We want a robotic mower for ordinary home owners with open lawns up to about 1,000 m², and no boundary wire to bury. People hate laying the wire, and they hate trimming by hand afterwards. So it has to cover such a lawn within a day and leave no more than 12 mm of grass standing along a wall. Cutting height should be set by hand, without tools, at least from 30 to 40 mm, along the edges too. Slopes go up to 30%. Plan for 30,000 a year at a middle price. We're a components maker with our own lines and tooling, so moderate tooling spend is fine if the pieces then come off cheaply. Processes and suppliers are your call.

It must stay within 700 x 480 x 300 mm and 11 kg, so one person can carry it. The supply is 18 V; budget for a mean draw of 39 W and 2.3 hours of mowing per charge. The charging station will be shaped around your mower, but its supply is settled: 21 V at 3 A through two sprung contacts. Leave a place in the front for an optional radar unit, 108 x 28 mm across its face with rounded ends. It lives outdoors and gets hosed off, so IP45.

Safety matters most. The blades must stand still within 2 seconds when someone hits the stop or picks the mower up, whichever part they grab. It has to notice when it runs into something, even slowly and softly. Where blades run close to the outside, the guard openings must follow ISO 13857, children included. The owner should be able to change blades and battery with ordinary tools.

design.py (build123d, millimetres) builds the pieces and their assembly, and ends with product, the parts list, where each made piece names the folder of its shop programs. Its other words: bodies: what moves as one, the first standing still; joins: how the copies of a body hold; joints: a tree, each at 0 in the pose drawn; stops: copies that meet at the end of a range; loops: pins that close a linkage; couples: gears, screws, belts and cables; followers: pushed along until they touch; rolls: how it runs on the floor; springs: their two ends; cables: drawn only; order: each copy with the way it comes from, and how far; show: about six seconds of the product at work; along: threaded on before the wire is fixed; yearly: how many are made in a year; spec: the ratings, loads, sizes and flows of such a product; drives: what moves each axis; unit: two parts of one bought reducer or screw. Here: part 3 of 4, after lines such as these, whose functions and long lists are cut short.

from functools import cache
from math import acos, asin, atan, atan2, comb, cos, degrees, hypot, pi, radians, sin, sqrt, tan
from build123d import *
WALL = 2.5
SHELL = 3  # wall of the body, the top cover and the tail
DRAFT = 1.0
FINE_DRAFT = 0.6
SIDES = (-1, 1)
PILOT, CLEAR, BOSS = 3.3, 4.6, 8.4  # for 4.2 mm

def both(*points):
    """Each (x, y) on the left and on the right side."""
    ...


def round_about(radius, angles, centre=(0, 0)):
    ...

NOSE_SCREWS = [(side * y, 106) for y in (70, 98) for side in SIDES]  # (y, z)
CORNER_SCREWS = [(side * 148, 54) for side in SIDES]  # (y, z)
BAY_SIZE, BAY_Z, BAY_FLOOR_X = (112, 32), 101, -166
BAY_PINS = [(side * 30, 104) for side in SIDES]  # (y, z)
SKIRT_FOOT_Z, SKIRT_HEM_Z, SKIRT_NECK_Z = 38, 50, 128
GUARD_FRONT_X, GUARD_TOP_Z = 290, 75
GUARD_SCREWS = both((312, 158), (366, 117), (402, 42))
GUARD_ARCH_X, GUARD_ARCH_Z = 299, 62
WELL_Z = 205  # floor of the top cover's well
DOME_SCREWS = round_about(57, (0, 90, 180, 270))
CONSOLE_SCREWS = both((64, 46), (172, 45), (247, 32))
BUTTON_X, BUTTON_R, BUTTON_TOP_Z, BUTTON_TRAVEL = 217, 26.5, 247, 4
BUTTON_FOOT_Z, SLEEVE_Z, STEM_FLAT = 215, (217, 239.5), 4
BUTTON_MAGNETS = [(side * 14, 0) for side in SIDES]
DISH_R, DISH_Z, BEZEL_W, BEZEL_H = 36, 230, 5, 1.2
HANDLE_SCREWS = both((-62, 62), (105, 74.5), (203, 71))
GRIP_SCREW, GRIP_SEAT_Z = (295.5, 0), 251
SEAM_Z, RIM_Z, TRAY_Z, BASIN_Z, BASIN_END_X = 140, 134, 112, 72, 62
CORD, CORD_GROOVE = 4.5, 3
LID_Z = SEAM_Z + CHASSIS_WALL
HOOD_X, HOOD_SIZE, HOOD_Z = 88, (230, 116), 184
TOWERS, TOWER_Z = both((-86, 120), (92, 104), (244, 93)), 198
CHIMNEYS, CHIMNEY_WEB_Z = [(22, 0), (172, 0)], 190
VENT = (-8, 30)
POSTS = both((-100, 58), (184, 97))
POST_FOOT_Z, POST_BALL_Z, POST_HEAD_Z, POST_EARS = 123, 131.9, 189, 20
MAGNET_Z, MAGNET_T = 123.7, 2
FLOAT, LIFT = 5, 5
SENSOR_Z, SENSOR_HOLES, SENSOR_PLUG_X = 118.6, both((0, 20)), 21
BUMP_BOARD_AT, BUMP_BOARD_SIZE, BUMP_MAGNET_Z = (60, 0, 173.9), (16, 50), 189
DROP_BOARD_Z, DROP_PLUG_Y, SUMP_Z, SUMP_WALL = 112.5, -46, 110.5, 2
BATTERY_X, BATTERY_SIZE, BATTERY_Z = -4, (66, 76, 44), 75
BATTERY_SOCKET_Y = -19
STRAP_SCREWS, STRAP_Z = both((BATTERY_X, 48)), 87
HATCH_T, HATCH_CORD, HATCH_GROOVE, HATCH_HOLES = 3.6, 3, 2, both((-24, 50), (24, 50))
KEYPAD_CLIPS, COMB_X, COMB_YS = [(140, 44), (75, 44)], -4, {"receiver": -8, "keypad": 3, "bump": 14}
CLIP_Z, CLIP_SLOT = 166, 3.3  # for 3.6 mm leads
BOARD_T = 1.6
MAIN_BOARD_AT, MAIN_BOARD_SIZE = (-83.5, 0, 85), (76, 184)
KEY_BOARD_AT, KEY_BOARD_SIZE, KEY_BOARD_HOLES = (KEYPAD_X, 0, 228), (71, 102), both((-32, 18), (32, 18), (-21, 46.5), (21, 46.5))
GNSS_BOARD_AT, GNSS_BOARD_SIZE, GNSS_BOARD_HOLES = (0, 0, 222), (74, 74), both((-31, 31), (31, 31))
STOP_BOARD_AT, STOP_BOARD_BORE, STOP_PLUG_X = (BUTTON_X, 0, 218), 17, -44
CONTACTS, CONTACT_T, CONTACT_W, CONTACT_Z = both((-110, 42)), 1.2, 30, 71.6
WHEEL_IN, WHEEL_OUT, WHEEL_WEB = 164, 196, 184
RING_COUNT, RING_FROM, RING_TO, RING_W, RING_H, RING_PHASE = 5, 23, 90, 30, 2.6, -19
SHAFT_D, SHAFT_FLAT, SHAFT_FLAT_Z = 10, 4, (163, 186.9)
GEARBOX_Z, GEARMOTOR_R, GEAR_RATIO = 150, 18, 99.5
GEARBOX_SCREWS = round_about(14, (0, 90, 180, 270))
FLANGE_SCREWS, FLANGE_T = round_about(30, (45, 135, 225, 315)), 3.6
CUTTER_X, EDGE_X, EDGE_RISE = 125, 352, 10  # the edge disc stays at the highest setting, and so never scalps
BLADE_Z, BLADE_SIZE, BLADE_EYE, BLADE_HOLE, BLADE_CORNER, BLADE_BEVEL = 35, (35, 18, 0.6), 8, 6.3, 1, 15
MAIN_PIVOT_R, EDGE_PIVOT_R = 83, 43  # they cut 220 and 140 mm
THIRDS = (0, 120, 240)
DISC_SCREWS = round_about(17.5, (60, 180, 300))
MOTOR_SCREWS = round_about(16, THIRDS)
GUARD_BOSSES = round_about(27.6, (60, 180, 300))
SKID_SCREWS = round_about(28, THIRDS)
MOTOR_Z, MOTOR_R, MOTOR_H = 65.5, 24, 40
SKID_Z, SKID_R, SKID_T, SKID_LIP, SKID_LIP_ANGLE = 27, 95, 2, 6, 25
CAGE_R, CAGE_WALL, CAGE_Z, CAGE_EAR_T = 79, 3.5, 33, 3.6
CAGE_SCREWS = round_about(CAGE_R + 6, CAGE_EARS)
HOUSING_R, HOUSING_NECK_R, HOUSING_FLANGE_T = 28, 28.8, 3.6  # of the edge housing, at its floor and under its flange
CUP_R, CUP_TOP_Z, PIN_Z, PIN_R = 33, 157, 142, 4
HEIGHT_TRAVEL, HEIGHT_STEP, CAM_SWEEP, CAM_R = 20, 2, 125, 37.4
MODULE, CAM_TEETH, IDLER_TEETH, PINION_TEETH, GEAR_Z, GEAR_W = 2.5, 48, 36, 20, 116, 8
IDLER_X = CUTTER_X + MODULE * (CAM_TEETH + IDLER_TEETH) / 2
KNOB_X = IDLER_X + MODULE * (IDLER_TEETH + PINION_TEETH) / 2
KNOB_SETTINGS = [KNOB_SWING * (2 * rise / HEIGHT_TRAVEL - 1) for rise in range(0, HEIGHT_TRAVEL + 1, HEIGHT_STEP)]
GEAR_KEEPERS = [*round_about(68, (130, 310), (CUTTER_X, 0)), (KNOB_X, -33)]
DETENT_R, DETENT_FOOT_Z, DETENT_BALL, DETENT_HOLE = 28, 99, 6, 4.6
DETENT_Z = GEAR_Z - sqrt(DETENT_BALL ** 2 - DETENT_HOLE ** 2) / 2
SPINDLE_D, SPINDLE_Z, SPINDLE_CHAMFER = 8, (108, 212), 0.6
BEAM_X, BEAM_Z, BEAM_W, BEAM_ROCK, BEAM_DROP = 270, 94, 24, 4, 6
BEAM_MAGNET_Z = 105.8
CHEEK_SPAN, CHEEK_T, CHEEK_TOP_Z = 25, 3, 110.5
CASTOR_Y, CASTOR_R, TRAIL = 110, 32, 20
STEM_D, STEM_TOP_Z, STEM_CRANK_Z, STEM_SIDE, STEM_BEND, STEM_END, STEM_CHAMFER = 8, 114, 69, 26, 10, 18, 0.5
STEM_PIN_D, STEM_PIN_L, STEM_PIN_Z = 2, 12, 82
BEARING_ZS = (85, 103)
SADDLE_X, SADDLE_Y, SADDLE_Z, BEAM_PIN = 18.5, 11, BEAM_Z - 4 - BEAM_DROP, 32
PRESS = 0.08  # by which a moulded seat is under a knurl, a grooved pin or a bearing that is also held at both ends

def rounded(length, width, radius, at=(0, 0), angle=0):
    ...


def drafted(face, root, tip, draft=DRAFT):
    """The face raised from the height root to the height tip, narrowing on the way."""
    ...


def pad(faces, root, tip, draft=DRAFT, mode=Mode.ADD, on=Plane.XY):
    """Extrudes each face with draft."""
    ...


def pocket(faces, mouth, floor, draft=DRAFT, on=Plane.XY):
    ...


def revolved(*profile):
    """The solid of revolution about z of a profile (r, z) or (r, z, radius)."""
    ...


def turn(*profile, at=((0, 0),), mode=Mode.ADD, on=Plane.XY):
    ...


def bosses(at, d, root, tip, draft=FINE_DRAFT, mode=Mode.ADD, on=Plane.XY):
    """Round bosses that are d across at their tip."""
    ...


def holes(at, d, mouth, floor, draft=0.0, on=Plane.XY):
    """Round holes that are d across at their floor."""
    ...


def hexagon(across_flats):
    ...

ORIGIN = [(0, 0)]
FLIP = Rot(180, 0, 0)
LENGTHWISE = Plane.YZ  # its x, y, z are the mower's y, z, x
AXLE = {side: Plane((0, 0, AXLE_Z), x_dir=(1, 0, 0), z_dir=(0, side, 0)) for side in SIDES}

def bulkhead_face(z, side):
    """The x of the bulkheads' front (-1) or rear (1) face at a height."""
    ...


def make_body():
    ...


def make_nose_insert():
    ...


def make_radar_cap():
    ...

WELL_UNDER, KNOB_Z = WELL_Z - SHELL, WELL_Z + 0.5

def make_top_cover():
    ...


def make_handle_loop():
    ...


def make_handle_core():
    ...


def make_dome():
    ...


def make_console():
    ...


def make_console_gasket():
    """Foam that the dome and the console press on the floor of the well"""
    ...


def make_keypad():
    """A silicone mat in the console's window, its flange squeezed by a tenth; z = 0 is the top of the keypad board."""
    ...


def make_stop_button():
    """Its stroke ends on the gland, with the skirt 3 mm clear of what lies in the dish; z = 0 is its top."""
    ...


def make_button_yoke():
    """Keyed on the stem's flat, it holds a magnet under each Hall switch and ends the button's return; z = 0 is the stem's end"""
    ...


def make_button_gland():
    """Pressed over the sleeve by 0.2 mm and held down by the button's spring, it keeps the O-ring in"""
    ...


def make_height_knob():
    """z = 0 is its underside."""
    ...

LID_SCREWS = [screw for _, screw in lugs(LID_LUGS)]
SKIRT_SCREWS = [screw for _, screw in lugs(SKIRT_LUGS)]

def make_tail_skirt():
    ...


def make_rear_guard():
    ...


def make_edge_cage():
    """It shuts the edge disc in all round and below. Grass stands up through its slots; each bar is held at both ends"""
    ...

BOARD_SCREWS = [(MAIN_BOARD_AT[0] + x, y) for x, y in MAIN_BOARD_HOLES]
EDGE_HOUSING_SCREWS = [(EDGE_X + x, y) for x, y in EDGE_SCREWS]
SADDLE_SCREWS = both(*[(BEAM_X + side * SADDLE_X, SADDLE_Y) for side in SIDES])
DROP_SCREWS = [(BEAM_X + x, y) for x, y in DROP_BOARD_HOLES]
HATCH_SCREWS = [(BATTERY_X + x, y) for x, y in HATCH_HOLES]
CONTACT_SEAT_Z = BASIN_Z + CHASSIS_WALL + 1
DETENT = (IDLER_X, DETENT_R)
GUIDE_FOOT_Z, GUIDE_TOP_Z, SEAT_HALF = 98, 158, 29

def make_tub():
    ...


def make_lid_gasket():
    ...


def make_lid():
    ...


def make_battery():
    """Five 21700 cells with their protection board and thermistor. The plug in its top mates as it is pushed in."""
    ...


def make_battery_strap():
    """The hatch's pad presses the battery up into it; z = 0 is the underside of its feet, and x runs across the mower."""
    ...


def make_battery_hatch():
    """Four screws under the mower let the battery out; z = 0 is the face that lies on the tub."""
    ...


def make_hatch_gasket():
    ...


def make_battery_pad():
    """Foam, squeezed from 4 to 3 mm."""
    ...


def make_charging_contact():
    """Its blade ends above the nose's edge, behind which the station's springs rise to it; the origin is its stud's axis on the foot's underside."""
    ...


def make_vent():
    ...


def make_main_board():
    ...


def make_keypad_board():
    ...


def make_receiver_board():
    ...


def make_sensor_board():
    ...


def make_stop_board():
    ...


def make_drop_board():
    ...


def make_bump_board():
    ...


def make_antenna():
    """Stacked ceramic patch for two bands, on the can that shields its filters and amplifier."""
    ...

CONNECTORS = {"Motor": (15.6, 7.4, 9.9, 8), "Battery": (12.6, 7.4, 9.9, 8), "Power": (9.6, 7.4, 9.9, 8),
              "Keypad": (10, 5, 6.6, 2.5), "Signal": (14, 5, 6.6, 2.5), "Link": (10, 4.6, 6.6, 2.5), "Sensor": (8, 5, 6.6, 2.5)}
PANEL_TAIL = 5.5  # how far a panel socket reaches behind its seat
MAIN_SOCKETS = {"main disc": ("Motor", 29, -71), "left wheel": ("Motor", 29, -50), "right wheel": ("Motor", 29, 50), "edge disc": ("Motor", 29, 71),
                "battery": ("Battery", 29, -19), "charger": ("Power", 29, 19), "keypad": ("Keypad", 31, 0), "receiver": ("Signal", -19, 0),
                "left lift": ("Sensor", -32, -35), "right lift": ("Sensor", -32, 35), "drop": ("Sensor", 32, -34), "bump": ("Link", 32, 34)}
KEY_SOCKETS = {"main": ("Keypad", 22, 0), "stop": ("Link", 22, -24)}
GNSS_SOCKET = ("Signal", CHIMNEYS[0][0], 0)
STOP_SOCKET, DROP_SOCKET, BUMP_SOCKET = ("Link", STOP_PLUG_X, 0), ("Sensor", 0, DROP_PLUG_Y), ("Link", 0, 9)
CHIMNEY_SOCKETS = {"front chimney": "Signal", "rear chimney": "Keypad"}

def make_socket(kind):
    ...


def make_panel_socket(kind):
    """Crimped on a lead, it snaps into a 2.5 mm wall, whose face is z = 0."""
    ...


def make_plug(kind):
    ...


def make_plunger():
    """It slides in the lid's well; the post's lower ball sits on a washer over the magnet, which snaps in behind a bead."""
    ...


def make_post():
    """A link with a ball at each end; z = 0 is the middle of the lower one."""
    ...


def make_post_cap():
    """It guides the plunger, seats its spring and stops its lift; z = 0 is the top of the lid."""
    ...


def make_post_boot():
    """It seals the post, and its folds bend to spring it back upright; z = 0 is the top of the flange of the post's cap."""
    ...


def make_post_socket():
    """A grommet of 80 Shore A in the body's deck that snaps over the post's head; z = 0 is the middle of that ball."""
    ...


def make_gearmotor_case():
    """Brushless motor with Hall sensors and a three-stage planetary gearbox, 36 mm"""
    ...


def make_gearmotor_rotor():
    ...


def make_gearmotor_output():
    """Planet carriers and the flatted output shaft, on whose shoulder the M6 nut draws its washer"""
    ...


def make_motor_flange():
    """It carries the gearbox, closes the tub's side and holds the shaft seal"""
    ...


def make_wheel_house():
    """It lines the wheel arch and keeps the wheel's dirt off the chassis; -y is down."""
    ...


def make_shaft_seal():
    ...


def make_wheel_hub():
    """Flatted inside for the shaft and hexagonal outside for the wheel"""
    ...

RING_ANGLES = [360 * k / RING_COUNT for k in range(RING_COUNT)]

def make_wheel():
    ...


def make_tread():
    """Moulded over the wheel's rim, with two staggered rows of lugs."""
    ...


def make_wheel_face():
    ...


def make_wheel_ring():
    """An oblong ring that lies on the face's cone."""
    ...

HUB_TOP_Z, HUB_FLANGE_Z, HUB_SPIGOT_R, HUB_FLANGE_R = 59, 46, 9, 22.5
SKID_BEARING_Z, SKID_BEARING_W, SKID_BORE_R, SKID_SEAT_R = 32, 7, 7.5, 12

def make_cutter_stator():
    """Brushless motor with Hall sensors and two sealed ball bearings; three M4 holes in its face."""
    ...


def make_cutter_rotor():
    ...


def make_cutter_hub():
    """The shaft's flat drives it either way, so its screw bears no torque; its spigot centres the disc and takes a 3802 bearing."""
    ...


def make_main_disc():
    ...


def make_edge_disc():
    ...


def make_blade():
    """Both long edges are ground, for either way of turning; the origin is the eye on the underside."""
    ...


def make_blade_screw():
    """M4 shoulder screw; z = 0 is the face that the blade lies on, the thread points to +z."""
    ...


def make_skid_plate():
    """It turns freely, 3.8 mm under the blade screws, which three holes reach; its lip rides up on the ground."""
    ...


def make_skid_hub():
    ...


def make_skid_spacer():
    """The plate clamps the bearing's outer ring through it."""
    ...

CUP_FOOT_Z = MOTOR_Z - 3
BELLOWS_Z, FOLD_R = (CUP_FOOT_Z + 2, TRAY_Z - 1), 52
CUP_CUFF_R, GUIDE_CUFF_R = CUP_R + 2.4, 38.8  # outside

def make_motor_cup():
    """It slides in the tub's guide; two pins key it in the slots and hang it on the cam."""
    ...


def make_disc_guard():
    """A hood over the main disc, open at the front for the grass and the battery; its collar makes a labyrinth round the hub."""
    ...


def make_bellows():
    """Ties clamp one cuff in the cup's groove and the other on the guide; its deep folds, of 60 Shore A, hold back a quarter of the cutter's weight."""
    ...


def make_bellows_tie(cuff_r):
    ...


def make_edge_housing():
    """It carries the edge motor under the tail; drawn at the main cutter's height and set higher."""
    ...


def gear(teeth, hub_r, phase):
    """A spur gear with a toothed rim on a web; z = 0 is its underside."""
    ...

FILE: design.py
def ramp_cut():
    """What is cut from the cam's wall for one pin: a helical floor between two end stops."""
    reach = CAM_SWEEP / 2 + degrees(asin(PIN_R / CAM_R))
    rate = HEIGHT_TRAVEL / CAM_SWEEP
    middle = PIN_Z - GEAR_Z - PIN_R * hypot(1, degrees(rate) / (CAM_R + 0.25))
    sections = []
    for k in range(-6, 7):
        angle, floor = reach * k / 6, middle - rate * reach * k / 6
        corners = [(CAM_R - 3, 0, floor), (CAM_R + 7, 0, floor), (CAM_R + 7, 0.08 * k, 50), (CAM_R - 3, 0.08 * k, 50)]
        sections.append(Wire.make_polygon(corners).rotate(Axis.Z, 90 + angle))
    return Solid.make_loft(sections)


def make_height_cam():
    """Two helical ramps lift the cup's pins; z = 0 is the underside of its gear."""
    top = GUIDE_TOP_Z - GEAR_Z
    with BuildPart() as cam:
        add(gear(CAM_TEETH, CAM_R + 3.4, 0))
        turn((0, 2), (CAM_R + 3.6, 2), (CAM_R + 3.1, top), (0, top))
        holes(ORIGIN, 2 * CAM_R - 0.4, top, 0, FINE_DRAFT)
        add([ramp_cut(), ramp_cut().rotate(Axis.Z, 180)], mode=Mode.SUBTRACT)
    return cam.part


def make_idler_gear():
    """The detent's ball drops into a hole for every 2 mm of cutting height."""
    with BuildPart() as idler:
        add(gear(IDLER_TEETH, 7.4, 180 / IDLER_TEETH))
        holes(ORIGIN, 9.2, GEAR_W, 0, FINE_DRAFT)
        holes(round_about(DETENT_R, [90 + a * PINION_TEETH / IDLER_TEETH for a in KNOB_SETTINGS]), DETENT_HOLE, 4, -1)
    return idler.part


def make_pinion():
    with BuildPart() as pinion:
        add(gear(PINION_TEETH, 7, 0))
        holes(ORIGIN, SPINDLE_D - PRESS, GEAR_W, 0)
    return pinion.part


SPINDLE_KNURLS = [(GEAR_Z, GEAR_Z + GEAR_W), (KNOB_Z, SPINDLE_Z[1] - 1)]


def make_knob_spindle():
    """Knurled where the pinion and the knob are pressed on."""
    with BuildPart() as spindle:
        bosses(ORIGIN, SPINDLE_D, *SPINDLE_Z, 0)
        chamfer(spindle.edges().filter_by(GeomType.CIRCLE), SPINDLE_CHAMFER)
    return spindle.part


# ---------------------------------------------------------------- the castors
def make_castor_beam():
    """It rocks on a pin, so that all four wheels stay on the ground, and carries the drop sensor's magnet; z = 0 is the ground."""
    foot, top, ends = BEARING_ZS[0], BEAM_Z + 10, both((0, CASTOR_Y))
    stop = BEAM_Z + (TRAY_Z - BEAM_Z - 61.5 * sin(radians(BEAM_ROCK))) / cos(radians(BEAM_ROCK))
    with BuildPart() as beam:
        pad(rounded(BEAM_W, 2 * CASTOR_Y + BEAM_W, BEAM_W / 2), foot, top)
        fillet(beam.faces().sort_by(Axis.Z)[-1].edges(), 2)
        pocket([rounded(BEAM_W - 6.4, width, 2, (0, side * y)) for y, width in ((18.8, 25), (49, 30)) for side in SIDES], foot, top - 3)
        for x, y in ends:
            add(drafted(rounded(BEAM_W - 6.4, 42, 2, (0, y * 0.795)), foot, top - 3) - Pos(x, y) * revolved((0, foot), (10.6, foot), (11, top), (0, top)), mode=Mode.SUBTRACT)
        pocket(rounded(BEAM_W - 6, 8, 1), foot, BEAM_Z - 6.2)
        # Two tall cheeks slide between the saddles, and keep the beam upright against the castors' trail
        pad([rounded(CHEEK_T, 2 * SADDLE_Y, 0.5, (side * (CHEEK_SPAN - CHEEK_T) / 2, 0)) for side in SIDES], foot, CHEEK_TOP_Z, FINE_DRAFT)
        bosses(ORIGIN, 15.6, top - 1, BEAM_MAGNET_Z + MAGNET_T)
        holes(ORIGIN, 12.1, BEAM_MAGNET_Z + MAGNET_T, BEAM_MAGNET_Z, 2)
        pocket(rounded(BEAM_W - 5, 8, 2), BEAM_MAGNET_Z + MAGNET_T, BEAM_Z + 6.2)
        bosses(ends, 22, top - 1, BEARING_ZS[1] + 5, DRAFT)
        pad([rounded(14, 3, 0.5, (0, side * 60)) for side in SIDES], top - 1, stop)
        for mouth, floor in ((foot, foot + 5), (BEARING_ZS[1] + 5, BEARING_ZS[1])):
            holes(ends, 15.9, mouth, floor, FINE_DRAFT)
            holes(ends, 15.9, mouth, mouth + (floor - mouth) / 8, 35)
        holes(ends, 14.7, foot, BEARING_ZS[1] + 1, FINE_DRAFT)
        holes([(0, BEAM_Z)], 8 - PRESS, -BEAM_W, BEAM_W, on=LENGTHWISE)
    return beam.part


STEM_PATH = [(0, 0, STEM_TOP_Z), (0, 0, STEM_CRANK_Z), (0, STEM_SIDE, STEM_CRANK_Z), (TRAIL, STEM_SIDE, CASTOR_R), (TRAIL, -STEM_END, CASTOR_R)]


def make_castor_stem():
    with BuildPart() as stem:
        with BuildLine():
            FilletPolyline(STEM_PATH, radius=STEM_BEND)
        with BuildSketch(Plane.XY.offset(STEM_TOP_Z)):
            Circle(STEM_D / 2)
        sweep()
        chamfer(stem.faces().filter_by(GeomType.PLANE).edges(), STEM_CHAMFER)
        holes([(0, STEM_PIN_Z)], STEM_PIN_D, -STEM_D, STEM_D, on=Plane.XZ)  # the pin in it bears the tail's weight
    return stem.part


def make_castor_wheel():
    half = [(STEM_D / 2 + 0.25, 12), (7, 12), (7.3, 1.5), (CASTOR_R - 3.8, 1.5), (CASTOR_R - 3.6, 11), (CASTOR_R - 1, 11, 1.5)]
    with BuildPart() as wheel:
        turn((STEM_D / 2 + 0.12, 0), *half, (CASTOR_R + 0.05, 0, 12), *[(p[0], -p[1], *p[2:]) for p in half[::-1]])
    return wheel.part


PIN_STRAP_PLAN, PIN_STRAP_T = (11, 2 * SADDLE_Y + 12, 2), 2


def make_pin_strap():
    """It keeps the beam's pin in its saddle."""
    with BuildPart() as strap:
        pad(rounded(*PIN_STRAP_PLAN), 0, PIN_STRAP_T, 0)
        holes(both((0, SADDLE_Y)), CLEAR, PIN_STRAP_T, 0)
    return strap.part


# ---------------------------------------------------------------- standard parts
@cache
def make_pan_screw(d, length):
    """Thread-forming screw for plastics."""
    head, high = round(1.9 * d, 1), 0.83 * d
    with BuildPart() as screw:
        turn((0, high), (0.325 * head, high), (head / 2, 0.58 * high), (head / 2, 0), (d / 2, 0), (d / 2, 0.8 * d - length), (0.1 * d, -length), (0, -length))
        pocket(hexagon(0.7 * d), high, 0.4 * high, 0)
    return screw.part


@cache
def make_button_screw(d, length):
    head, high = 1.9 * d, 0.55 * d
    with BuildPart() as screw:
        turn((0, high), (0.2 * head, high), (0.45 * head, 0.4 * high), (head / 2, 0.15 * high), (head / 2, 0), (d / 2, 0), (d / 2, 0.12 * d - length), (0.38 * d, -length), (0, -length))
        pocket(hexagon(0.6 * d), high, 0.3 * high, 0)
    return screw.part


@cache
def make_ring(bore, outside, high):
    """A washer, bearing ring, insert or coil spring."""
    with BuildPart() as ring:
        turn((bore / 2, 0), (outside / 2, 0), (outside / 2, high), (bore / 2, high))
    return ring.part


@cache
def make_rod(d, length, lead_in):
    with BuildPart() as rod:
        turn((0, 0), (d / 2 - lead_in, 0), (d / 2, lead_in), (d / 2, length - lead_in), (d / 2 - lead_in, length), (0, length))
    return rod.part


@cache
def make_o_ring(bore, cord):
    with BuildPart() as ring:
        Torus((bore + cord) / 2, cord / 2)
    return ring.part


@cache
def make_nut(d, across_flats, high, collar=0.0):
    with BuildPart() as nut:
        pad(hexagon(across_flats), 0, high, 0)
        if collar:
            bosses(ORIGIN, 0.85 * across_flats, high, high + collar, 10)
        holes(ORIGIN, d, 0, high + collar)
    return nut.part


@cache
def make_push_washer(d):
    """Its teeth bite on a plain shaft; z = 0 is the side that bears."""
    with BuildPart() as washer:
        turn((d / 2 - 0.12, 1.1), (d / 2 + 1, 0), (d / 2 + 1.4, 0), (d / 2 + 2, 0.4), (d / 2 + 3.7, 0.4), (d / 2 + 3.7, 0.8), (d / 2 + 1.2, 0.6), (d / 2 - 0.12, 1.6))
    return washer.part


def make_grommet():
    """For a 6.4 mm hole in a 2.5 mm wall, which starts at z = 0."""
    with BuildPart() as grommet:
        turn((2, -1.2), (4.5, -1.2), (4.5, 0), (3.25, 0), (3.25, WALL), (4.5, WALL), (4, WALL + 1.2), (2, WALL + 1.2))
    return grommet.part


def make_threaded_insert():
    with BuildPart() as insert:
        turn((2, 0), (2.5, 0), (2.5, -8), (2, -8))
    return insert.part


def make_stud():
    """Self-clinching M4 stud, whose head lies flush and watertight in the sheet."""
    with BuildPart() as stud:
        turn((0, 0), (2, 0), (2, 9.5), (1.5, 10), (0, 10))
    return stud.part

def make_ring_terminal():
    with BuildPart() as terminal:
        with BuildSketch():
            Circle(4)
            Rectangle(14, 4.4, align=(Align.MIN, Align.CENTER))
            Circle(2.15, mode=Mode.SUBTRACT)
        extrude(amount=0.8)
        turn((0, 8), (2.1, 8), (2.1, 16), (0, 16), at=[(0, 2.2)], on=LENGTHWISE)
    return terminal.part


def make_ball():
    with BuildPart() as ball:
        Sphere(DETENT_BALL / 2)
    return ball.part


# Springs: wire, outside diameter, active coils, free length
LIFT_SPRING, BUTTON_SPRING, DETENT_SPRING = (1, 18, 4, 21.5), (1.3, 22.6, 2.5, 26.5), (0.7, 5.8, 8, 17.5)


def coil(spring, fitted):
    wire, outside = spring[:2]
    return make_ring(outside - 2 * wire, outside, fitted)


def make_lift_spring():
    return coil(LIFT_SPRING, LID_Z - POST_FOOT_Z - 3)


def make_button_spring():
    return coil(BUTTON_SPRING, BUTTON_TOP_Z - WALL - DISH_Z - 1)


def make_detent_spring():
    return coil(DETENT_SPRING, DETENT_Z - 2 - DETENT_FOOT_Z)


# ---------------------------------------------------------------- places
FORWARD = Rot(0, 90, 0)  # turns z into x
CUTTERS = [Pos(CUTTER_X, 0, 0), Pos(EDGE_X, 0, EDGE_RISE)]
MAIN, EDGE = CUTTERS
DRIVES = [AXLE[side].location for side in SIDES]
WHEELS = [drive * Rot(0, 0, -side * RING_PHASE) for drive, side in zip(DRIVES, SIDES)]
BLADES = [place * Rot(0, 0, a) * Pos(r, 0, BLADE_Z) for place, r in zip(CUTTERS, (MAIN_PIVOT_R, EDGE_PIVOT_R)) for a in THIRDS]
CASTORS = [Pos(BEAM_X, -CASTOR_Y, 0), Pos(BEAM_X, CASTOR_Y, 0)]
CASTOR_AXLES = [place * Pos(TRAIL, 0, CASTOR_R) * Rot(90, 0, 0) for place in CASTORS]
SENSORS = [Pos(x, y, SENSOR_Z - BOARD_T) for x, y in POSTS[:2]]
STOP_BOARD, DROP_BOARD, BUMP_BOARD = Pos(*STOP_BOARD_AT), Pos(BEAM_X, 0, DROP_BOARD_Z), Pos(*BUMP_BOARD_AT)
STRAP_SOCKET = Pos(BATTERY_X, BATTERY_SOCKET_Y, BATTERY_Z + BATTERY_SIZE[2]) * FLIP
TERMINAL_Z = CONTACT_SEAT_Z + 2
SOCKETS = {
    **{name: (kind, Pos(*MAIN_BOARD_AT) * Pos(x, y, BOARD_T), "Main board-1") for name, (kind, x, y) in MAIN_SOCKETS.items()},
    **{"keypad " + name: (kind, Pos(*KEY_BOARD_AT) * Pos(x, y) * FLIP, "Keypad board-1") for name, (kind, x, y) in KEY_SOCKETS.items()},
    "receiver board": (GNSS_SOCKET[0], Pos(*GNSS_BOARD_AT) * Pos(*GNSS_SOCKET[1:]) * FLIP, "Receiver board-1"),
    **{f"sensor {k + 1}": ("Sensor", place * Pos(SENSOR_PLUG_X, 0, BOARD_T), f"Sensor board-{k + 1}") for k, place in enumerate(SENSORS)},
    "stop board": (STOP_SOCKET[0], STOP_BOARD * Pos(*STOP_SOCKET[1:], BOARD_T), "Stop board-1"),
    "drop board": (DROP_SOCKET[0], DROP_BOARD * Pos(*DROP_SOCKET[1:], BOARD_T), "Drop board-1"),
    "bump board": (BUMP_SOCKET[0], BUMP_BOARD * Pos(*BUMP_SOCKET[1:]) * FLIP, "Bump board-1"),
    **{name: (kind, Pos(x, y, CHIMNEY_WEB_Z), "Lid-1") for (name, kind), (x, y) in zip(CHIMNEY_SOCKETS.items(), CHIMNEYS)},
}


def at(points, z):
    return [Pos(x, y, z) for x, y in points]


def plugs(kind):
    return [place for sort, place, _ in SOCKETS.values() if sort == kind]


def sockets(kind):
    return [place for sort, place, on in SOCKETS.values() if sort == kind and on != "Lid-1"]


def copies(shape, places):
    return [place * shape for place in places]


if __name__ == "__main__":
    short_screw, long_screw, small_screw = make_pan_screw(4.2, 13), make_pan_screw(4.2, 16), make_pan_screw(2.9, 9.5)
    assembly = Compound(children=[
        Location() * make_tub(),  # Tub-1
        Location() * make_lid(),  # Lid-1
        Pos(0, 0, SEAM_Z - CORD_GROOVE / 2) * make_lid_gasket(),  # Lid gasket-1
        *copies(short_screw, at(LID_SCREWS, LID_Z)),  # Lid screw
        Pos(*VENT, HOOD_Z) * make_vent(),  # Vent-1
        Location() * make_body(),  # Body-1
        Location() * make_nose_insert(),  # Nose insert-1
        Location() * make_radar_cap(),  # Radar cap-1
        *copies(make_grommet(), [Pos(BAY_FLOOR_X, y, z) * FORWARD for y, z in BAY_PINS]),  # Cap grommet
        *copies(small_screw, [Pos(bulkhead_face(z, 1) + 0.03, y, z) * FORWARD for y, z in NOSE_SCREWS]),  # Nose screw
        *copies(make_pan_screw(2.9, 8), [Pos(bulkhead_face(z, 1) + 0.03, y, z) * FORWARD for y, z in CORNER_SCREWS]),  # Corner screw
        Pos(*BUMP_BOARD_AT[:2], BUMP_MAGNET_Z) * make_rod(12, MAGNET_T, 0.2),  # Bump magnet-1
        Location() * make_top_cover(),  # Top cover-1
        *copies(long_screw, [p * FLIP for p in at(TOWERS, TOWER_Z - 4.5)]),  # Cover screw
        *copies(make_o_ring(22, 2), at(CHIMNEYS, WELL_UNDER - 2)),  # Chimney seal
        Location() * make_handle_loop(),  # Handle loop-1
        Location() * make_handle_core(),  # Handle core-1
        *copies(long_screw, [p * FLIP for p in at(HANDLE_SCREWS, WELL_UNDER)]),  # Handle screw
        Pos(*GRIP_SCREW, GRIP_SEAT_Z) * FLIP * make_pan_screw(2.9, 8),  # Grip screw-1
        Location() * make_dome(),  # Dome-1
        Location() * make_console(),  # Console-1
        Pos(0, 0, WELL_Z) * make_console_gasket(),  # Console gasket-1
        *copies(make_ring(4.2, 9, 1.5), at(DOME_SCREWS + CONSOLE_SCREWS, WELL_UNDER - 1.5)),  # Console washer
        *copies(short_screw, [p * FLIP for p in at(DOME_SCREWS + CONSOLE_SCREWS, WELL_UNDER - 1.2)]),  # Console screw
        Pos(*KEY_BOARD_AT) * Pos(0, 0, BOARD_T) * make_keypad(),  # Keypad-1
        Pos(BUTTON_X, 0, BUTTON_TOP_Z) * make_stop_button(),  # Stop button-1
        Pos(BUTTON_X, 0, BUTTON_FOOT_Z) * make_button_yoke(),  # Button yoke-1
        *copies(make_rod(6, 3, 0.2), [Pos(BUTTON_X + x, y, SLEEVE_Z[0] - 3) for x, y in BUTTON_MAGNETS]),  # Button magnet
        Pos(BUTTON_X, 0, BUTTON_FOOT_Z - 2) * FLIP * make_pan_screw(4.2, 9.5),  # Yoke screw-1
        Pos(BUTTON_X, 0, SLEEVE_Z[1] - 1.3) * make_o_ring(10, 2),  # Button seal-1
        Pos(BUTTON_X, 0, 0) * make_button_gland(),  # Button gland-1
        Pos(BUTTON_X, 0, DISH_Z + 1) * make_button_spring(),  # Button spring-1
        Location() * make_tail_skirt(),  # Tail skirt-1
        *copies(short_screw, [p * FLIP for p in at(SKIRT_SCREWS, SKIRT_NECK_Z - SHELL)]),  # Skirt screw
        Location() * make_rear_guard(),  # Rear guard-1
        *copies(short_screw, [p * FLIP for p in at(GUARD_SCREWS, GUARD_TOP_Z - SHELL)]),  # Guard screw
        Pos(EDGE_X, 0, 0) * make_edge_cage(),  # Edge cage-1
        *copies(short_screw, [Pos(EDGE_X, 0, 0) * p * FLIP for p in at(CAGE_SCREWS, GUARD_ARCH_Z - CAGE_EAR_T)]),  # Cage screw
        *copies(make_plunger(), at(POSTS, 0)),  # Plunger
        *copies(make_rod(12, MAGNET_T, 0.2), at(POSTS, MAGNET_Z)),  # Plunger magnet
        *copies(make_ring(5.3, 10, 1), at(POSTS, MAGNET_Z + MAGNET_T)),  # Ball washer
        *copies(make_post(), at(POSTS, POST_BALL_Z)),  # Post
        *copies(make_lift_spring(), at(POSTS, POST_FOOT_Z + 3)),  # Lift spring
        *copies(make_o_ring(25, 1.5), at(POSTS, LID_Z - 0.58)),  # Post seal
        *copies(make_post_cap(), at(POSTS, LID_Z)),  # Post cap
        *copies(small_screw, at([(x + side * POST_EARS, y) for x, y in POSTS for side in SIDES], LID_Z + 3)),  # Post screw
        *copies(make_post_boot(), at(POSTS, LID_Z + 3)),  # Post boot
        *copies(make_post_socket(), at(POSTS, POST_HEAD_Z)),  # Post socket
        *copies(make_gearmotor_case(), DRIVES),  # Gearmotor case
        *copies(make_gearmotor_rotor(), DRIVES),  # Gearmotor rotor
        *copies(make_gearmotor_output(), WHEELS),  # Gearmotor output
        *copies(make_motor_flange(), DRIVES),  # Motor flange
        *copies(make_shaft_seal(), [d * Pos(0, 0, GEARBOX_Z + 3) for d in DRIVES]),  # Shaft seal
        *copies(make_o_ring(42, 2), [d * Pos(0, 0, GEARBOX_Z + 0.75) for d in DRIVES]),  # Flange seal
        *copies(make_o_ring(3, 1), [d * p for d in DRIVES for p in at(GEARBOX_SCREWS, GEARBOX_Z + 0.39)]),  # Gearbox seal
        *copies(make_button_screw(3, 10), [d * p for d in DRIVES for p in at(GEARBOX_SCREWS, GEARBOX_Z + FLANGE_T)]),  # Gearbox screw
        *copies(make_wheel_house(), [DRIVES[0], DRIVES[1] * Rot(0, 0, 180)]),  # Wheel house
        *copies(make_ring(4.3, 12, 1), [d * p for d in DRIVES for p in at(FLANGE_SCREWS, GEARBOX_Z + FLANGE_T + WALL)]),  # Flange washer
        *copies(long_screw, [d * p for d in DRIVES for p in at(FLANGE_SCREWS, GEARBOX_Z + FLANGE_T + WALL + 1)]),  # Flange screw
        *copies(make_wheel_hub(), WHEELS),  # Wheel hub
        *copies(make_wheel(), WHEELS),  # Wheel
        *copies(make_tread(), DRIVES),  # Tread
        *copies(make_ring(6.4, 18, 1.6), [w * Pos(0, 0, WHEEL_WEB + 3) for w in WHEELS]),  # Wheel washer
        *copies(make_nut(6, 10, 5.2, 1.8), [w * Pos(0, 0, WHEEL_WEB + 4.6) for w in WHEELS]),  # Wheel nut
        *copies(make_wheel_face(), WHEELS),  # Wheel face
        *copies(make_wheel_ring(), [w * Rot(0, 0, a) for w in WHEELS for a in RING_ANGLES]),  # Wheel ring
        MAIN * make_motor_cup(),  # Motor cup-1
        MAIN * make_bellows(),  # Bellows-1
        MAIN * Pos(0, 0, BELLOWS_Z[1] - 6) * make_bellows_tie(GUIDE_CUFF_R),  # Bellows tie-1
        MAIN * Pos(0, 0, BELLOWS_Z[0] + 0.6) * make_bellows_tie(CUP_CUFF_R),  # Cup tie-1
        MAIN * make_disc_guard(),  # Disc guard-1
        EDGE * make_edge_housing(),  # Edge housing-1
        Pos(EDGE_X, 0, TRAY_Z - 0.75) * make_o_ring(58, 2),  # Housing seal-1
        *copies(short_screw, [p * FLIP for p in at(EDGE_HOUSING_SCREWS, TRAY_Z - HOUSING_FLANGE_T)]),  # Housing screw
        *copies(make_cutter_stator(), CUTTERS),  # Cutter stator
        *copies(make_cutter_rotor(), CUTTERS),  # Cutter rotor
        *copies(make_o_ring(40, 2), [c * Pos(0, 0, MOTOR_Z - 0.75) for c in CUTTERS]),  # Motor seal
        *copies(make_button_screw(4, 10), [c * p * FLIP for c in CUTTERS for p in at(MOTOR_SCREWS, CUP_FOOT_Z)]),  # Motor screw
        *copies(small_screw, [MAIN * p * FLIP for p in at(GUARD_BOSSES, CUP_FOOT_Z - WALL)]),  # Disc guard screw
        *copies(make_cutter_hub(), CUTTERS),  # Cutter hub
        MAIN * make_main_disc(),  # Main disc-1
        EDGE * make_edge_disc(),  # Edge disc-1
        *copies(make_button_screw(4, 8), [c * p * FLIP for c in CUTTERS for p in at(DISC_SCREWS, HUB_FLANGE_Z - 3)]),  # Disc screw
        *copies(make_threaded_insert(), [b * Pos(0, 0, 1) * FLIP for b in BLADES]),  # Blade insert
        *copies(make_blade(), BLADES),  # Blade
        *copies(make_blade_screw(), BLADES),  # Blade screw
        *copies(make_ring(5.5, 18, 2), [c * Pos(0, 0, SKID_BEARING_Z - 2) for c in CUTTERS]),  # Hub washer
        *copies(make_button_screw(5, 12), [c * Pos(0, 0, SKID_BEARING_Z - 2) * FLIP for c in CUTTERS]),  # Hub screw
        MAIN * Pos(0, 0, SKID_BEARING_Z) * make_ring(2 * SKID_BORE_R, 17.9, SKID_BEARING_W),  # Skid inner ring-1
        MAIN * Pos(0, 0, SKID_BEARING_Z) * make_ring(18.1, 2 * SKID_SEAT_R, SKID_BEARING_W),  # Skid outer ring-1
        MAIN * make_skid_hub(),  # Skid hub-1
        MAIN * make_skid_spacer(),  # Skid spacer-1
        MAIN * Pos(0, 0, SKID_Z) * make_skid_plate(),  # Skid plate-1
        *copies(make_pan_screw(2.9, 8), [MAIN * p * FLIP for p in at(SKID_SCREWS, SKID_Z)]),  # Skid screw
        Pos(CUTTER_X, 0, GEAR_Z) * make_height_cam(),  # Height cam-1
        Pos(IDLER_X, 0, GEAR_Z) * make_idler_gear(),  # Idler gear-1
        Pos(KNOB_X, 0, GEAR_Z) * make_pinion(),  # Pinion-1
        Pos(KNOB_X, 0, 0) * make_knob_spindle(),  # Knob spindle-1
        Pos(KNOB_X, 0, WELL_UNDER - 2) * make_o_ring(8, 2),  # Spindle seal-1
        Pos(KNOB_X, 0, KNOB_Z) * make_height_knob(),  # Height knob-1
        *copies(make_ring(5.3, 15, 1.2), at([*GEAR_KEEPERS, (IDLER_X, 0)], GEAR_Z + GEAR_W + 0.4)),  # Gear washer
        *copies(make_pan_screw(4.2, 9.5), at([*GEAR_KEEPERS, (IDLER_X, 0)], GEAR_Z + GEAR_W + 1.6)),  # Gear screw
        Pos(*DETENT, DETENT_Z) * make_ball(),  # Detent ball-1
        Pos(*DETENT, DETENT_FOOT_Z) * make_detent_spring(),  # Detent spring-1
        Pos(BEAM_X, 0, 0) * make_castor_beam(),  # Castor beam-1
        Pos(BEAM_X - BEAM_PIN / 2, 0, BEAM_Z) * FORWARD * make_rod(8, BEAM_PIN, 0.6),  # Beam pin-1
        Pos(BEAM_X, 0, BEAM_MAGNET_Z) * make_rod(12, MAGNET_T, 0.2),  # Beam magnet-1
        *copies(make_pin_strap(), [Pos(BEAM_X + side * SADDLE_X, 0, SADDLE_Z - PIN_STRAP_T) for side in SIDES]),  # Pin strap
        *copies(short_screw, [p * FLIP for p in at(SADDLE_SCREWS, SADDLE_Z - PIN_STRAP_T)]),  # Saddle screw
        *copies(make_ring(8, 10.6, 5), [c * Pos(0, 0, z) for c in CASTORS for z in BEARING_ZS]),  # Castor inner ring
        *copies(make_ring(10.8, 16, 5), [c * Pos(0, 0, z) for c in CASTORS for z in BEARING_ZS]),  # Castor outer ring
        *copies(make_ring(8.2, 10.6, BEARING_ZS[1] - BEARING_ZS[0] - 5), [c * Pos(0, 0, BEARING_ZS[0] + 5) for c in CASTORS]),  # Castor spacer
        *copies(make_castor_stem(), CASTORS),  # Castor stem
        *copies(make_castor_wheel(), CASTOR_AXLES),  # Castor wheel
        *copies(make_rod(STEM_PIN_D, STEM_PIN_L, 0.3), [c * Pos(0, STEM_PIN_L / 2, STEM_PIN_Z) * Rot(90, 0, 0) for c in CASTORS]),  # Stem pin
        *copies(make_ring(8.2, 10.6, 2), [c * Pos(0, 0, BEARING_ZS[0] - 2) for c in CASTORS]),  # Stem collar
        *copies(make_push_washer(STEM_D), [c * Pos(0, 0, BEARING_ZS[1] + 5) for c in CASTORS]),  # Stem washer
        *copies(make_push_washer(STEM_D), [c * p for c in CASTOR_AXLES for p in (Pos(0, 0, -12.3) * FLIP, Pos(0, 0, 12.3))]),  # Axle washer
        Pos(BATTERY_X, 0, BATTERY_Z) * make_battery(),  # Battery-1
        Pos(BATTERY_X, 0, STRAP_Z) * Rot(0, 0, 90) * make_battery_strap(),  # Battery strap-1
        *copies(short_screw, at(STRAP_SCREWS, STRAP_Z + WALL)),  # Strap screw
        Pos(BATTERY_X, 0, BASIN_Z) * make_battery_hatch(),  # Battery hatch-1
        Pos(BATTERY_X, 0, BASIN_Z - HATCH_GROOVE / 2) * make_hatch_gasket(),  # Hatch gasket-1
        Pos(BATTERY_X, 0, BASIN_Z) * make_battery_pad(),  # Battery pad-1
        *copies(short_screw, [p * FLIP for p in at(HATCH_SCREWS, BASIN_Z - HATCH_T)]),  # Hatch screw
        *copies(make_o_ring(4, 1.5), at(CONTACTS, CONTACT_Z + CONTACT_T + 0.58)),  # Contact seal
        *copies(make_charging_contact(), at(CONTACTS, CONTACT_Z)),  # Charging contact
        *copies(make_stud(), at(CONTACTS, CONTACT_Z)),  # Contact stud
        *copies(make_nut(4, 7, 2), at(CONTACTS, CONTACT_SEAT_Z) + at(CONTACTS, TERMINAL_Z + 0.8)),  # Contact nut
        *copies(make_ring_terminal(), at(CONTACTS, TERMINAL_Z)),  # Ring terminal
        Pos(*MAIN_BOARD_AT) * make_main_board(),  # Main board-1
        *copies(small_screw, at(BOARD_SCREWS, MAIN_BOARD_AT[2] + BOARD_T)),  # Main board screw
        Pos(*KEY_BOARD_AT) * make_keypad_board(),  # Keypad board-1
        *copies(make_pan_screw(2.9, 8), [Pos(*KEY_BOARD_AT) * p * FLIP for p in at(KEY_BOARD_HOLES, 0)]),  # Keypad screw
        Pos(*GNSS_BOARD_AT) * make_receiver_board(),  # Receiver board-1
        Pos(*GNSS_BOARD_AT) * Pos(0, 0, BOARD_T) * make_antenna(),  # Antenna-1
        *copies(small_screw, [Pos(*GNSS_BOARD_AT) * p * FLIP for p in at(GNSS_BOARD_HOLES, 0)]),  # Receiver screw
        *copies(make_sensor_board(), SENSORS),  # Sensor board
        *copies(small_screw, [s * p * FLIP for s in SENSORS for p in at(SENSOR_HOLES, 0)]),  # Sensor screw
        STOP_BOARD * make_stop_board(),  # Stop board-1
        *copies(make_pan_screw(2.9, 8), [STOP_BOARD * p * FLIP for p in at(SENSOR_HOLES, 0)]),  # Stop board screw
        DROP_BOARD * make_drop_board(),  # Drop board-1
        *copies(make_pan_screw(2.9, 8), at(DROP_SCREWS, DROP_BOARD_Z + BOARD_T)),  # Drop board screw
        BUMP_BOARD * make_bump_board(),  # Bump board-1
        *copies(make_pan_screw(2.9, 8), [BUMP_BOARD * p * FLIP for p in at(SENSOR_HOLES, 0)]),  # Bump board screw
        *copies(make_socket("Motor"), sockets("Motor")),  # Motor socket
        *copies(make_plug("Motor"), plugs("Motor")),  # Motor plug
        *copies(make_socket("Battery"), sockets("Battery")),  # Battery socket
        *copies(make_plug("Battery"), plugs("Battery")),  # Battery plug
        *copies(make_socket("Power"), sockets("Power")),  # Power socket
        *copies(make_plug("Power"), plugs("Power")),  # Power plug
        *copies(make_socket("Keypad"), sockets("Keypad")),  # Keypad socket
        *copies(make_plug("Keypad"), plugs("Keypad")),  # Keypad plug
        *copies(make_socket("Signal"), sockets("Signal")),  # Signal socket
        *copies(make_plug("Signal"), plugs("Signal")),  # Signal plug
        *copies(make_socket("Link"), sockets("Link")),  # Link socket
        *copies(make_plug("Link"), plugs("Link")),  # Link plug
        *copies(make_socket("Sensor"), sockets("Sensor")),  # Sensor socket
        *copies(make_plug("Sensor"), plugs("Sensor")),  # Sensor plug
        SOCKETS["front chimney"][1] * make_panel_socket("Signal"),  # Signal panel socket-1
        SOCKETS["rear chimney"][1] * make_panel_socket("Keypad"),  # Keypad panel socket-1
        STRAP_SOCKET * make_panel_socket("Battery"),  # Battery panel socket-1
    ])


# ---------------------------------------------------------------- the product
def made(name, material, finish, **more):
    return {name: {"folder": name.lower().replace(" ", "_"), "material": material, "finish": finish, **more}}


def bought(what, *names, **more):
    return {name: {"bought": what, **more} for name in names}


def tapped(d, pitch, points, mouth, floor, male=False):
    return [{"male": male, "d": d, "pitch": pitch, "from": [x, y, mouth], "to": [x, y, floor]} for x, y in points]


def several(name, *numbers):
    """Copies of a piece: several("Post", 4) is the first four, several("Post", 2, 3) the second to the third."""
    first, last = numbers if len(numbers) > 1 else (1, numbers[0])
    return [f"{name}-{k}" for k in range(first, last + 1)]


def put(what, way=None, travel=40, **more):
    return {"put": what if isinstance(what, list) else [what], **({"from": list(way), "travel": travel} if way else {}), **more}


def group(name, *steps):
    return {"group": name, "steps": list(steps)}


def connector(name, part):
    kind, _, on = SOCKETS[name]
    if on == "Lid-1" and part == "socket":
        return f"{kind} panel socket-1"
    return f"{kind} {part}-{[n for n, s in SOCKETS.items() if s[0] == kind].index(name) + 1}"


def connectors(board_name, part):
    return [connector(name, part) for name, s in SOCKETS.items() if s[2] == board_name]


def lead_end(name, way, shift=0.0):
    """Where a lead leaves (way 1) or enters (way -1) its plug."""
    kind, place, _ = SOCKETS[name]
    return ["chassis", list((place * Pos(0, shift, sum(CONNECTORS[kind][2:]))).position), list(place.z_axis.direction * way)]


def tail_end(place, way):
    """Where a lead leaves (way 1) or enters (way -1) the back of a panel socket."""
    return ["chassis", list((place * Pos(0, 0, -PANEL_TAIL)).position), list(place.z_axis.direction * -way)]


def via(point, way, body="chassis"):
    return [body, list(point), list(way)]


def through_comb(name):
    """A lead's way through its slot in the lid's comb and round under the hood's front wall."""
    y = COMB_YS[name]
    return [via((COMB_X, y, CLIP_Z), FORE), via((COMB_X - 14, y, 149), DOWN), via((COMB_X - 31, y, 131), FORE)]


def hinge(name, on, moves, point, axis, **more):
    return {"name": name, "type": "hinge", "on": on, "moves": moves, "at": list(point), "axis": list(axis), **more}


def slide(name, on, moves, point, travel, **more):
    return {"name": name, "type": "slide", "on": on, "moves": moves, "at": list(point), "axis": list(UP), "range": travel, **more}


UP, DOWN, AFT, FORE, RIGHT, LEFT = (0, 0, 1), (0, 0, -1), (1, 0, 0), (-1, 0, 0), (0, 1, 0), (0, -1, 0)
HANDS = [(1, "left", -1), (2, "right", 1)]
BODY_GREY, DARK, BLACK, TURQUOISE, SLATE = "#7b7a7b plastic", "#5a595c plastic", "#2b2b2d plastic", "#12b9d4 plastic", "#3c4258 plastic"
STAINLESS = {"material": "stainless steel", "finish": "stainless steel"}
GEARMOTOR = "brushless motor 18 V 15 W with Hall sensors and planetary gearbox 36 mm 99.5:1, 2.45 N m at 35 rpm"
CUTTER_MOTOR = "brushless motor 48 mm 18 V 20 W (40 W peak) 3000 rpm, 8 poles, 1.4 ohm, 1.2 mH, with Hall sensors and sealed ball bearings"
CONNECTOR_NAMES = {"Motor": "Micro-Fit 3.0 8-way 5 A", "Battery": "Micro-Fit 3.0 6-way 2 x 7 A", "Power": "Micro-Fit 3.0 4-way 8 A",
                   "Keypad": "JST PHD 8-way", "Signal": "JST PH 6-way", "Link": "JST PH 4-way", "Sensor": "JST PH 3-way"}
POST_SWING = round(degrees(asin(FLOAT / (POST_HEAD_Z - POST_BALL_Z))))
CHIMNEY_X = [x for x, _ in CHIMNEYS]
SENSOR_CORES = [(-2, "#c0281e plastic"), (0, "#d8c832 plastic"), (2, "black plastic")]
STOP_CORES = [(-3, "#c0281e plastic"), (-1, "#d8c832 plastic"), (1, "#2f62c8 plastic"), (3, "black plastic")]

PIECES = {
    **made("Body", "ASA", BODY_GREY), **made("Nose insert", "ASA", DARK), **made("Radar cap", "ASA", DARK),
    **made("Top cover", "ASA", "#aeacae plastic"), **made("Handle loop", "ASA", TURQUOISE), **made("Handle core", "PA6-GF30", "#414246 plastic"),
    **made("Dome", "ASA", SLATE), **made("Console", "ASA", SLATE), **made("Console gasket", "foam", "black rubber"),
    **made("Keypad", "silicone", "#5b5e6c plastic"), **made("Stop button", "ASA", "#f08632 plastic"), **made("Button yoke", "ASA", BLACK), **made("Button gland", "acetal (POM)", "white plastic"), **made("Button spring", "stainless steel 304", "stainless steel"),
    **made("Height knob", "ASA", "#c9c9c6 plastic"), **made("Tail skirt", "PP", DARK), **made("Rear guard", "PP", DARK), **made("Edge cage", "PA6-GF30", BLACK),
    **made("Tub", "PC-ABS", BLACK), **made("Lid", "PC-ABS", BLACK), **made("Battery strap", "PA6-GF30", BLACK), **made("Battery hatch", "PA6-GF30", BLACK),
    **made("Charging contact", "phosphor bronze", "nickel"),
    **made("Plunger", "acetal (POM)", "white plastic"), **made("Post", "zinc", "zinc"), **made("Post cap", "PA6-GF30", BLACK),
    **made("Lift spring", "stainless steel 304", "stainless steel"), **made("Post boot", "rubber EPDM", "black rubber"), **made("Post socket", "rubber EPDM", "black rubber"),
    **made("Motor flange", "PA6-GF30", BLACK), **made("Wheel hub", "sintered stainless steel", "stainless steel"), **made("Wheel house", "PP", "#1d1d1f plastic"), **made("Wheel", "PP-GF30", BLACK), **made("Tread", "TPE", "black rubber"),
    **made("Wheel face", "ASA", "#3d3d3c plastic"), **made("Wheel ring", "ASA", TURQUOISE),
    **made("Motor cup", "PA6-GF30", BLACK), **made("Bellows", "rubber EPDM", "black rubber"), **made("Disc guard", "PP", BLACK), **made("Edge housing", "PA6-GF30", BLACK),
    **made("Cutter hub", "sintered stainless steel", "stainless steel", threads=tapped(4, 0.7, DISC_SCREWS, HUB_FLANGE_Z, HUB_FLANGE_Z + 6)),
    **made("Main disc", "PA6-GF30", BLACK), **made("Edge disc", "PA6-GF30", BLACK), **made("Blade", "stainless steel 420", "stainless steel"),
    **made("Skid plate", "aluminium 5052-H32", "aluminium"), **made("Skid hub", "PA6-GF30", BLACK), **made("Skid spacer", "acetal (POM)", "white plastic"),
    **made("Height cam", "acetal (POM)", "white plastic"), **made("Idler gear", "PA6", "#d9d4c0 plastic"), **made("Pinion", "acetal (POM)", "white plastic"),
    **made("Knob spindle", "stainless steel 303", "stainless steel"), **made("Detent spring", "stainless steel 304", "stainless steel"),
    **made("Castor beam", "PA6-GF30", BLACK), **made("Castor stem", "stainless steel 304", "stainless steel"), **made("Castor wheel", "PP", BLACK), **made("Pin strap", "stainless steel 304", "stainless steel"),
    **made("Main board", "FR4", "green"), **made("Keypad board", "FR4", "green"), **made("Receiver board", "FR4", "green"), **made("Sensor board", "FR4", "green"),
    **made("Stop board", "FR4", "green"), **made("Drop board", "FR4", "green"), **made("Bump board", "FR4", "green"),
    **bought(GEARMOTOR, "Gearmotor case", material="steel", finish="zinc steel", grams=340, threads=tapped(3, 0.5, GEARBOX_SCREWS, GEARBOX_Z, GEARBOX_Z - 8)),
    **bought(GEARMOTOR, "Gearmotor rotor", material="steel", finish="blackened steel", grams=60),
    **bought(GEARMOTOR, "Gearmotor output", material="steel", finish="steel", grams=150, threads=tapped(6, 1, ORIGIN, 198, SHAFT_FLAT_Z[1], male=True)),
    **bought(CUTTER_MOTOR, "Cutter stator", material="steel", finish="zinc steel", grams=240, threads=tapped(4, 0.7, MOTOR_SCREWS, MOTOR_Z, MOTOR_Z + 9)),

    **bought(CUTTER_MOTOR, "Cutter rotor", material="steel", finish="steel", grams=100, threads=tapped(5, 0.8, ORIGIN, SKID_BEARING_Z + 1, SKID_BEARING_Z + 14)),
    **bought("lithium-ion battery pack 18 V 5.0 Ah with protection board, thermistor and blind-mating plug", "Battery", material="PVC", finish="#1f63c4 plastic", grams=600),
    **bought("active dual-band GNSS patch antenna 40 x 40 with SAW filters and 28 dB amplifier, 3.3 V 16 mA", "Antenna", material="ceramic", finish="#d8c9a8 paint", grams=52),
    **bought(f"closed-cell EPDM sponge cord {CORD} mm, joined to a ring", "Lid gasket", material="foam", finish="black rubber", grams=12),
    **bought(f"closed-cell EPDM sponge cord {HATCH_CORD} mm, joined to a ring", "Hatch gasket", material="foam", finish="black rubber", grams=1),
    **bought("self-adhesive foam pad 40x50x4", "Battery pad", material="foam", finish="black rubber", grams=2),
    **bought("EPDM sealing washer 4.2x9x1.5, captive on its screw", "Console washer", material="rubber EPDM", finish="black rubber", grams=0.1),
    **bought("EPDM grommet, 4 mm bore, for a 6.4 mm hole", "Cap grommet", material="rubber EPDM", finish="black rubber", grams=0.2),
    **bought(f"centre-grooved pin ISO 8742, 8x{BEAM_PIN}", "Beam pin", material="stainless steel", finish="stainless steel", grams=12.5),
    **bought("membrane vent plug 12 mm IP67", "Vent", material="PA6", finish=BLACK, grams=2),
    **bought("radial shaft seal 10x16x4", "Shaft seal", material="rubber NBR", finish="black rubber", grams=2),
    **bought("hardened shoulder screw M4x7, shoulder 6x1, with locking patch", "Blade screw", material="steel", finish="zinc steel", grams=2, threads=tapped(4, 0.7, ORIGIN, 1, 8, male=True)),
    **bought("push-on retaining washer 8 mm", "Stem washer", "Axle washer", material="stainless spring steel 301", finish="stainless steel", grams=0.6, flexible=True),
    **bought(f"spring pin ISO 8752, {STEM_PIN_D}x{STEM_PIN_L}", "Stem pin", material="stainless steel", finish="stainless steel", grams=0.2),
    **bought("spacer ring 8.2x10.6x2", "Stem collar", material="stainless steel", finish="stainless steel", grams=0.6),
    **bought("large washer ISO 7093, 4.3x12, captive on its screw", "Flange washer", material="stainless steel", finish="stainless steel", grams=0.8),
    **bought("large washer ISO 7093, 5.3x15", "Gear washer", material="stainless steel", finish="stainless steel", grams=1.5),
    **bought("washer DIN 440, 5.5x18x2", "Hub washer", material="stainless steel", finish="stainless steel", grams=3.6),
    **bought("large washer ISO 7093, 6.4x18", "Wheel washer", material="stainless steel", finish="stainless steel", grams=2.8),
    **bought("cable tie 4.8x290, UV-resistant", "Bellows tie", "Cup tie", material="PA6", finish=BLACK, grams=2),
    **bought("spacer tube 8.2x10.6x13", "Castor spacer", material="PA6", finish="white plastic", grams=0.5),
    **bought("crimp ring terminal M4", "Ring terminal", material="copper", finish="tin", grams=1),
    **{f"{kind} {part}": {"bought": f"{what} {part}", "material": "PA6", "finish": "#ece8dc plastic", "grams": 1} for kind, what in CONNECTOR_NAMES.items() for part in ("socket", "plug")},
    **{f"{kind} panel socket": {"bought": f"snap-in panel socket for {CONNECTOR_NAMES[kind]}", "material": "PA6", "finish": "#ece8dc plastic", "grams": 1.5} for kind in ("Signal", "Keypad", "Battery")},
    **bought("TAPPING 4.2x13", "Lid screw", "Console screw", "Skirt screw", "Guard screw", "Cage screw", "Housing screw", "Saddle screw", "Strap screw", "Hatch screw", **STAINLESS),
    **bought("TAPPING 4.2x16", "Cover screw", "Handle screw", "Flange screw", **STAINLESS), **bought("TAPPING 4.2x9.5", "Gear screw", "Yoke screw", **STAINLESS),
    **bought("TAPPING 2.9x9.5", "Nose screw", "Post screw", "Main board screw", "Receiver screw", "Sensor screw", "Disc guard screw", **STAINLESS),
    **bought("TAPPING 2.9x8", "Skid screw", "Keypad screw", "Corner screw", "Grip screw", "Stop board screw", "Drop board screw", "Bump board screw", **STAINLESS),
    # Machine screws come with a locking patch on the thread, which their names leave out
    **bought("ISO7380 M3x10", "Gearbox screw", **STAINLESS), **bought("ISO7380 M4x8", "Disc screw", **STAINLESS), **bought("ISO7380 M4x10", "Motor screw", **STAINLESS),
    **bought("ISO7380 M5x12", "Hub screw", **STAINLESS),
    **bought("ISO7040 M6", "Wheel nut", **STAINLESS), **bought("STUD M4x10", "Contact stud", **STAINLESS), **bought("ISO4035 M4", "Contact nut"),
    **bought("ISO7089 M5", "Ball washer", **STAINLESS), **bought("INSERT M4x8", "Blade insert"),
    **bought("sealed ball bearing 688-2RS, 8x16x5", "Castor inner ring", "Castor outer ring", material="steel", finish="steel", grams=2),
    **bought("sealed double-row ball bearing 3802-2RS, 15x24x7", "Skid inner ring", "Skid outer ring", material="steel", finish="steel", grams=5),
    **bought("BALL 6", "Detent ball"),
    **bought("MAGNET 12x2", "Plunger magnet", "Beam magnet", "Bump magnet"), **bought("MAGNET 6x3", "Button magnet"),
    **bought("ORING 22x2", "Chimney seal"), **bought("ORING 10x2", "Button seal"), **bought("ORING 42x2", "Flange seal"), **bought("ORING 58x2", "Housing seal"), **bought("ORING 40x2", "Motor seal"),
    **bought("ORING 8x2", "Spindle seal"), **bought("ORING 25x1.5", "Post seal"), **bought("ORING 3x1", "Gearbox seal"), **bought("ORING 4x1.5", "Contact seal"),
}


def cutter_body(k, disc_name):
    three = (3 * k - 2, 3 * k)
    return [f"Cutter rotor-{k}", f"Cutter hub-{k}", disc_name, f"Hub washer-{k}", f"Hub screw-{k}", *several("Disc screw", *three), *several("Blade insert", *three), *several("Blade screw", *three)]


BODIES = {
    "chassis": ["Tub-1"],
    **{f"{hand} wheel": [*[f"{name}-{k}" for name in ("Gearmotor output", "Wheel hub", "Wheel", "Tread", "Wheel washer", "Wheel nut", "Wheel face")], *several("Wheel ring", 5 * k - 4, 5 * k)] for k, hand, _ in HANDS},
    **{f"{hand} rotor": [f"Gearmotor rotor-{k}"] for k, hand, _ in HANDS},
    "motor cup": ["Motor cup-1", "Cutter stator-1", "Motor seal-1", "Cup tie-1", "Disc guard-1", *several("Motor screw", 3), *several("Disc guard screw", 3)],
    "main disc": [*cutter_body(1, "Main disc-1"), "Skid inner ring-1"],
    "edge disc": cutter_body(2, "Edge disc-1"),
    "skid plate": ["Skid plate-1", "Skid hub-1", "Skid spacer-1", "Skid outer ring-1", *several("Skid screw", 3)],
    **{f"blade {k}": [f"Blade-{k}"] for k in range(1, 7)},
    "knob": ["Height knob-1", "Knob spindle-1", "Pinion-1"], "idler": ["Idler gear-1"], "cam": ["Height cam-1"], "detent": ["Detent ball-1"],
    "beam": ["Castor beam-1", "Beam pin-1", "Beam magnet-1", *several("Castor outer ring", 4)],
    **{f"{hand} castor": [*[f"{name}-{k}" for name in ("Castor stem", "Castor spacer", "Stem pin", "Stem collar", "Stem washer")],
                          *[c for name in ("Castor inner ring", "Axle washer") for c in several(name, 2 * k - 1, 2 * k)]] for k, hand, _ in HANDS},
    **{f"{hand} castor wheel": [f"Castor wheel-{k}"] for k, hand, _ in HANDS},
    "plungers": [*several("Plunger", 4), *several("Plunger magnet", 4), *several("Ball washer", 4)],
    **{f"post {k}": [f"Post-{k}"] for k in range(1, 5)},
    "body": ["Body-1", "Nose insert-1", "Radar cap-1", *several("Cap grommet", 2), *several("Nose screw", 4), *several("Corner screw", 2), *several("Post socket", 4), "Bump magnet-1"],
    "button": ["Stop button-1", "Button yoke-1", "Yoke screw-1", *several("Button magnet", 2)],
}

JOINS = [
    *[join for k in (1, 2) for join in ([f"Cap grommet-{k}", "Nose insert-1", "snap"], ["Radar cap-1", f"Cap grommet-{k}", "press"], [f"Contact stud-{k}", f"Charging contact-{k}", "press"])],
    ["Vent-1", "Lid-1", "snap"], ["Battery pad-1", "Battery hatch-1", "glue"], ["Antenna-1", "Receiver board-1", "solder"],
    ["Bellows tie-1", "Bellows-1", "clamp"], ["Bellows-1", "Tub-1", "clamp"], ["Cup tie-1", "Bellows-1", "clamp"], ["Button gland-1", "Console-1", "press"],
    *[[magnet, "Button yoke-1", "glue"] for magnet in several("Button magnet", 2)], ["Beam magnet-1", "Castor beam-1", "glue"], ["Bump magnet-1", "Body-1", "glue"], ["Battery panel socket-1", "Battery strap-1", "snap"],
    ["Pinion-1", "Knob spindle-1", "press"], ["Height knob-1", "Knob spindle-1", "press"], ["Beam pin-1", "Castor beam-1", "press"], ["Skid outer ring-1", "Skid hub-1", "press"],
    *[[f"Plunger magnet-{k}", f"Plunger-{k}", "snap"] for k in range(1, 5)],
    *[[f"Post socket-{k}", "Body-1", "snap"] for k in range(1, 5)],
    *[[f"Blade insert-{k}", "Main disc-1" if k < 4 else "Edge disc-1", "press"] for k in range(1, 7)],  # knurled inserts, set in hot
    *[[f"Wheel ring-{k}", f"Wheel face-{(k + 4) // 5}", "weld"] for k in range(1, 11)],  # by ultrasound, at their studs
    *[join for k in (1, 2) for join in ([f"Tread-{k}", f"Wheel-{k}", "overmould"], [f"Wheel face-{k}", f"Wheel-{k}", "snap"], [f"Shaft seal-{k}", f"Motor flange-{k}", "press"])],
    *[[f"Axle washer-{k}", f"Castor stem-{(k + 1) // 2}", "clamp"] for k in range(1, 5)],
    *[join for k in (1, 2) for join in ([f"Stem washer-{k}", f"Castor stem-{k}", "clamp"], [f"Stem pin-{k}", f"Castor stem-{k}", "press"])],
    *[[f"Castor outer ring-{k}", "Castor beam-1", "press"] for k in range(1, 5)],
    *[join for name, (_, _, on) in SOCKETS.items() for join in ([connector(name, "socket"), on, "snap" if on == "Lid-1" else "solder"], [connector(name, "plug"), connector(name, "socket"), "press"])],  # the plugs latch or click in
]
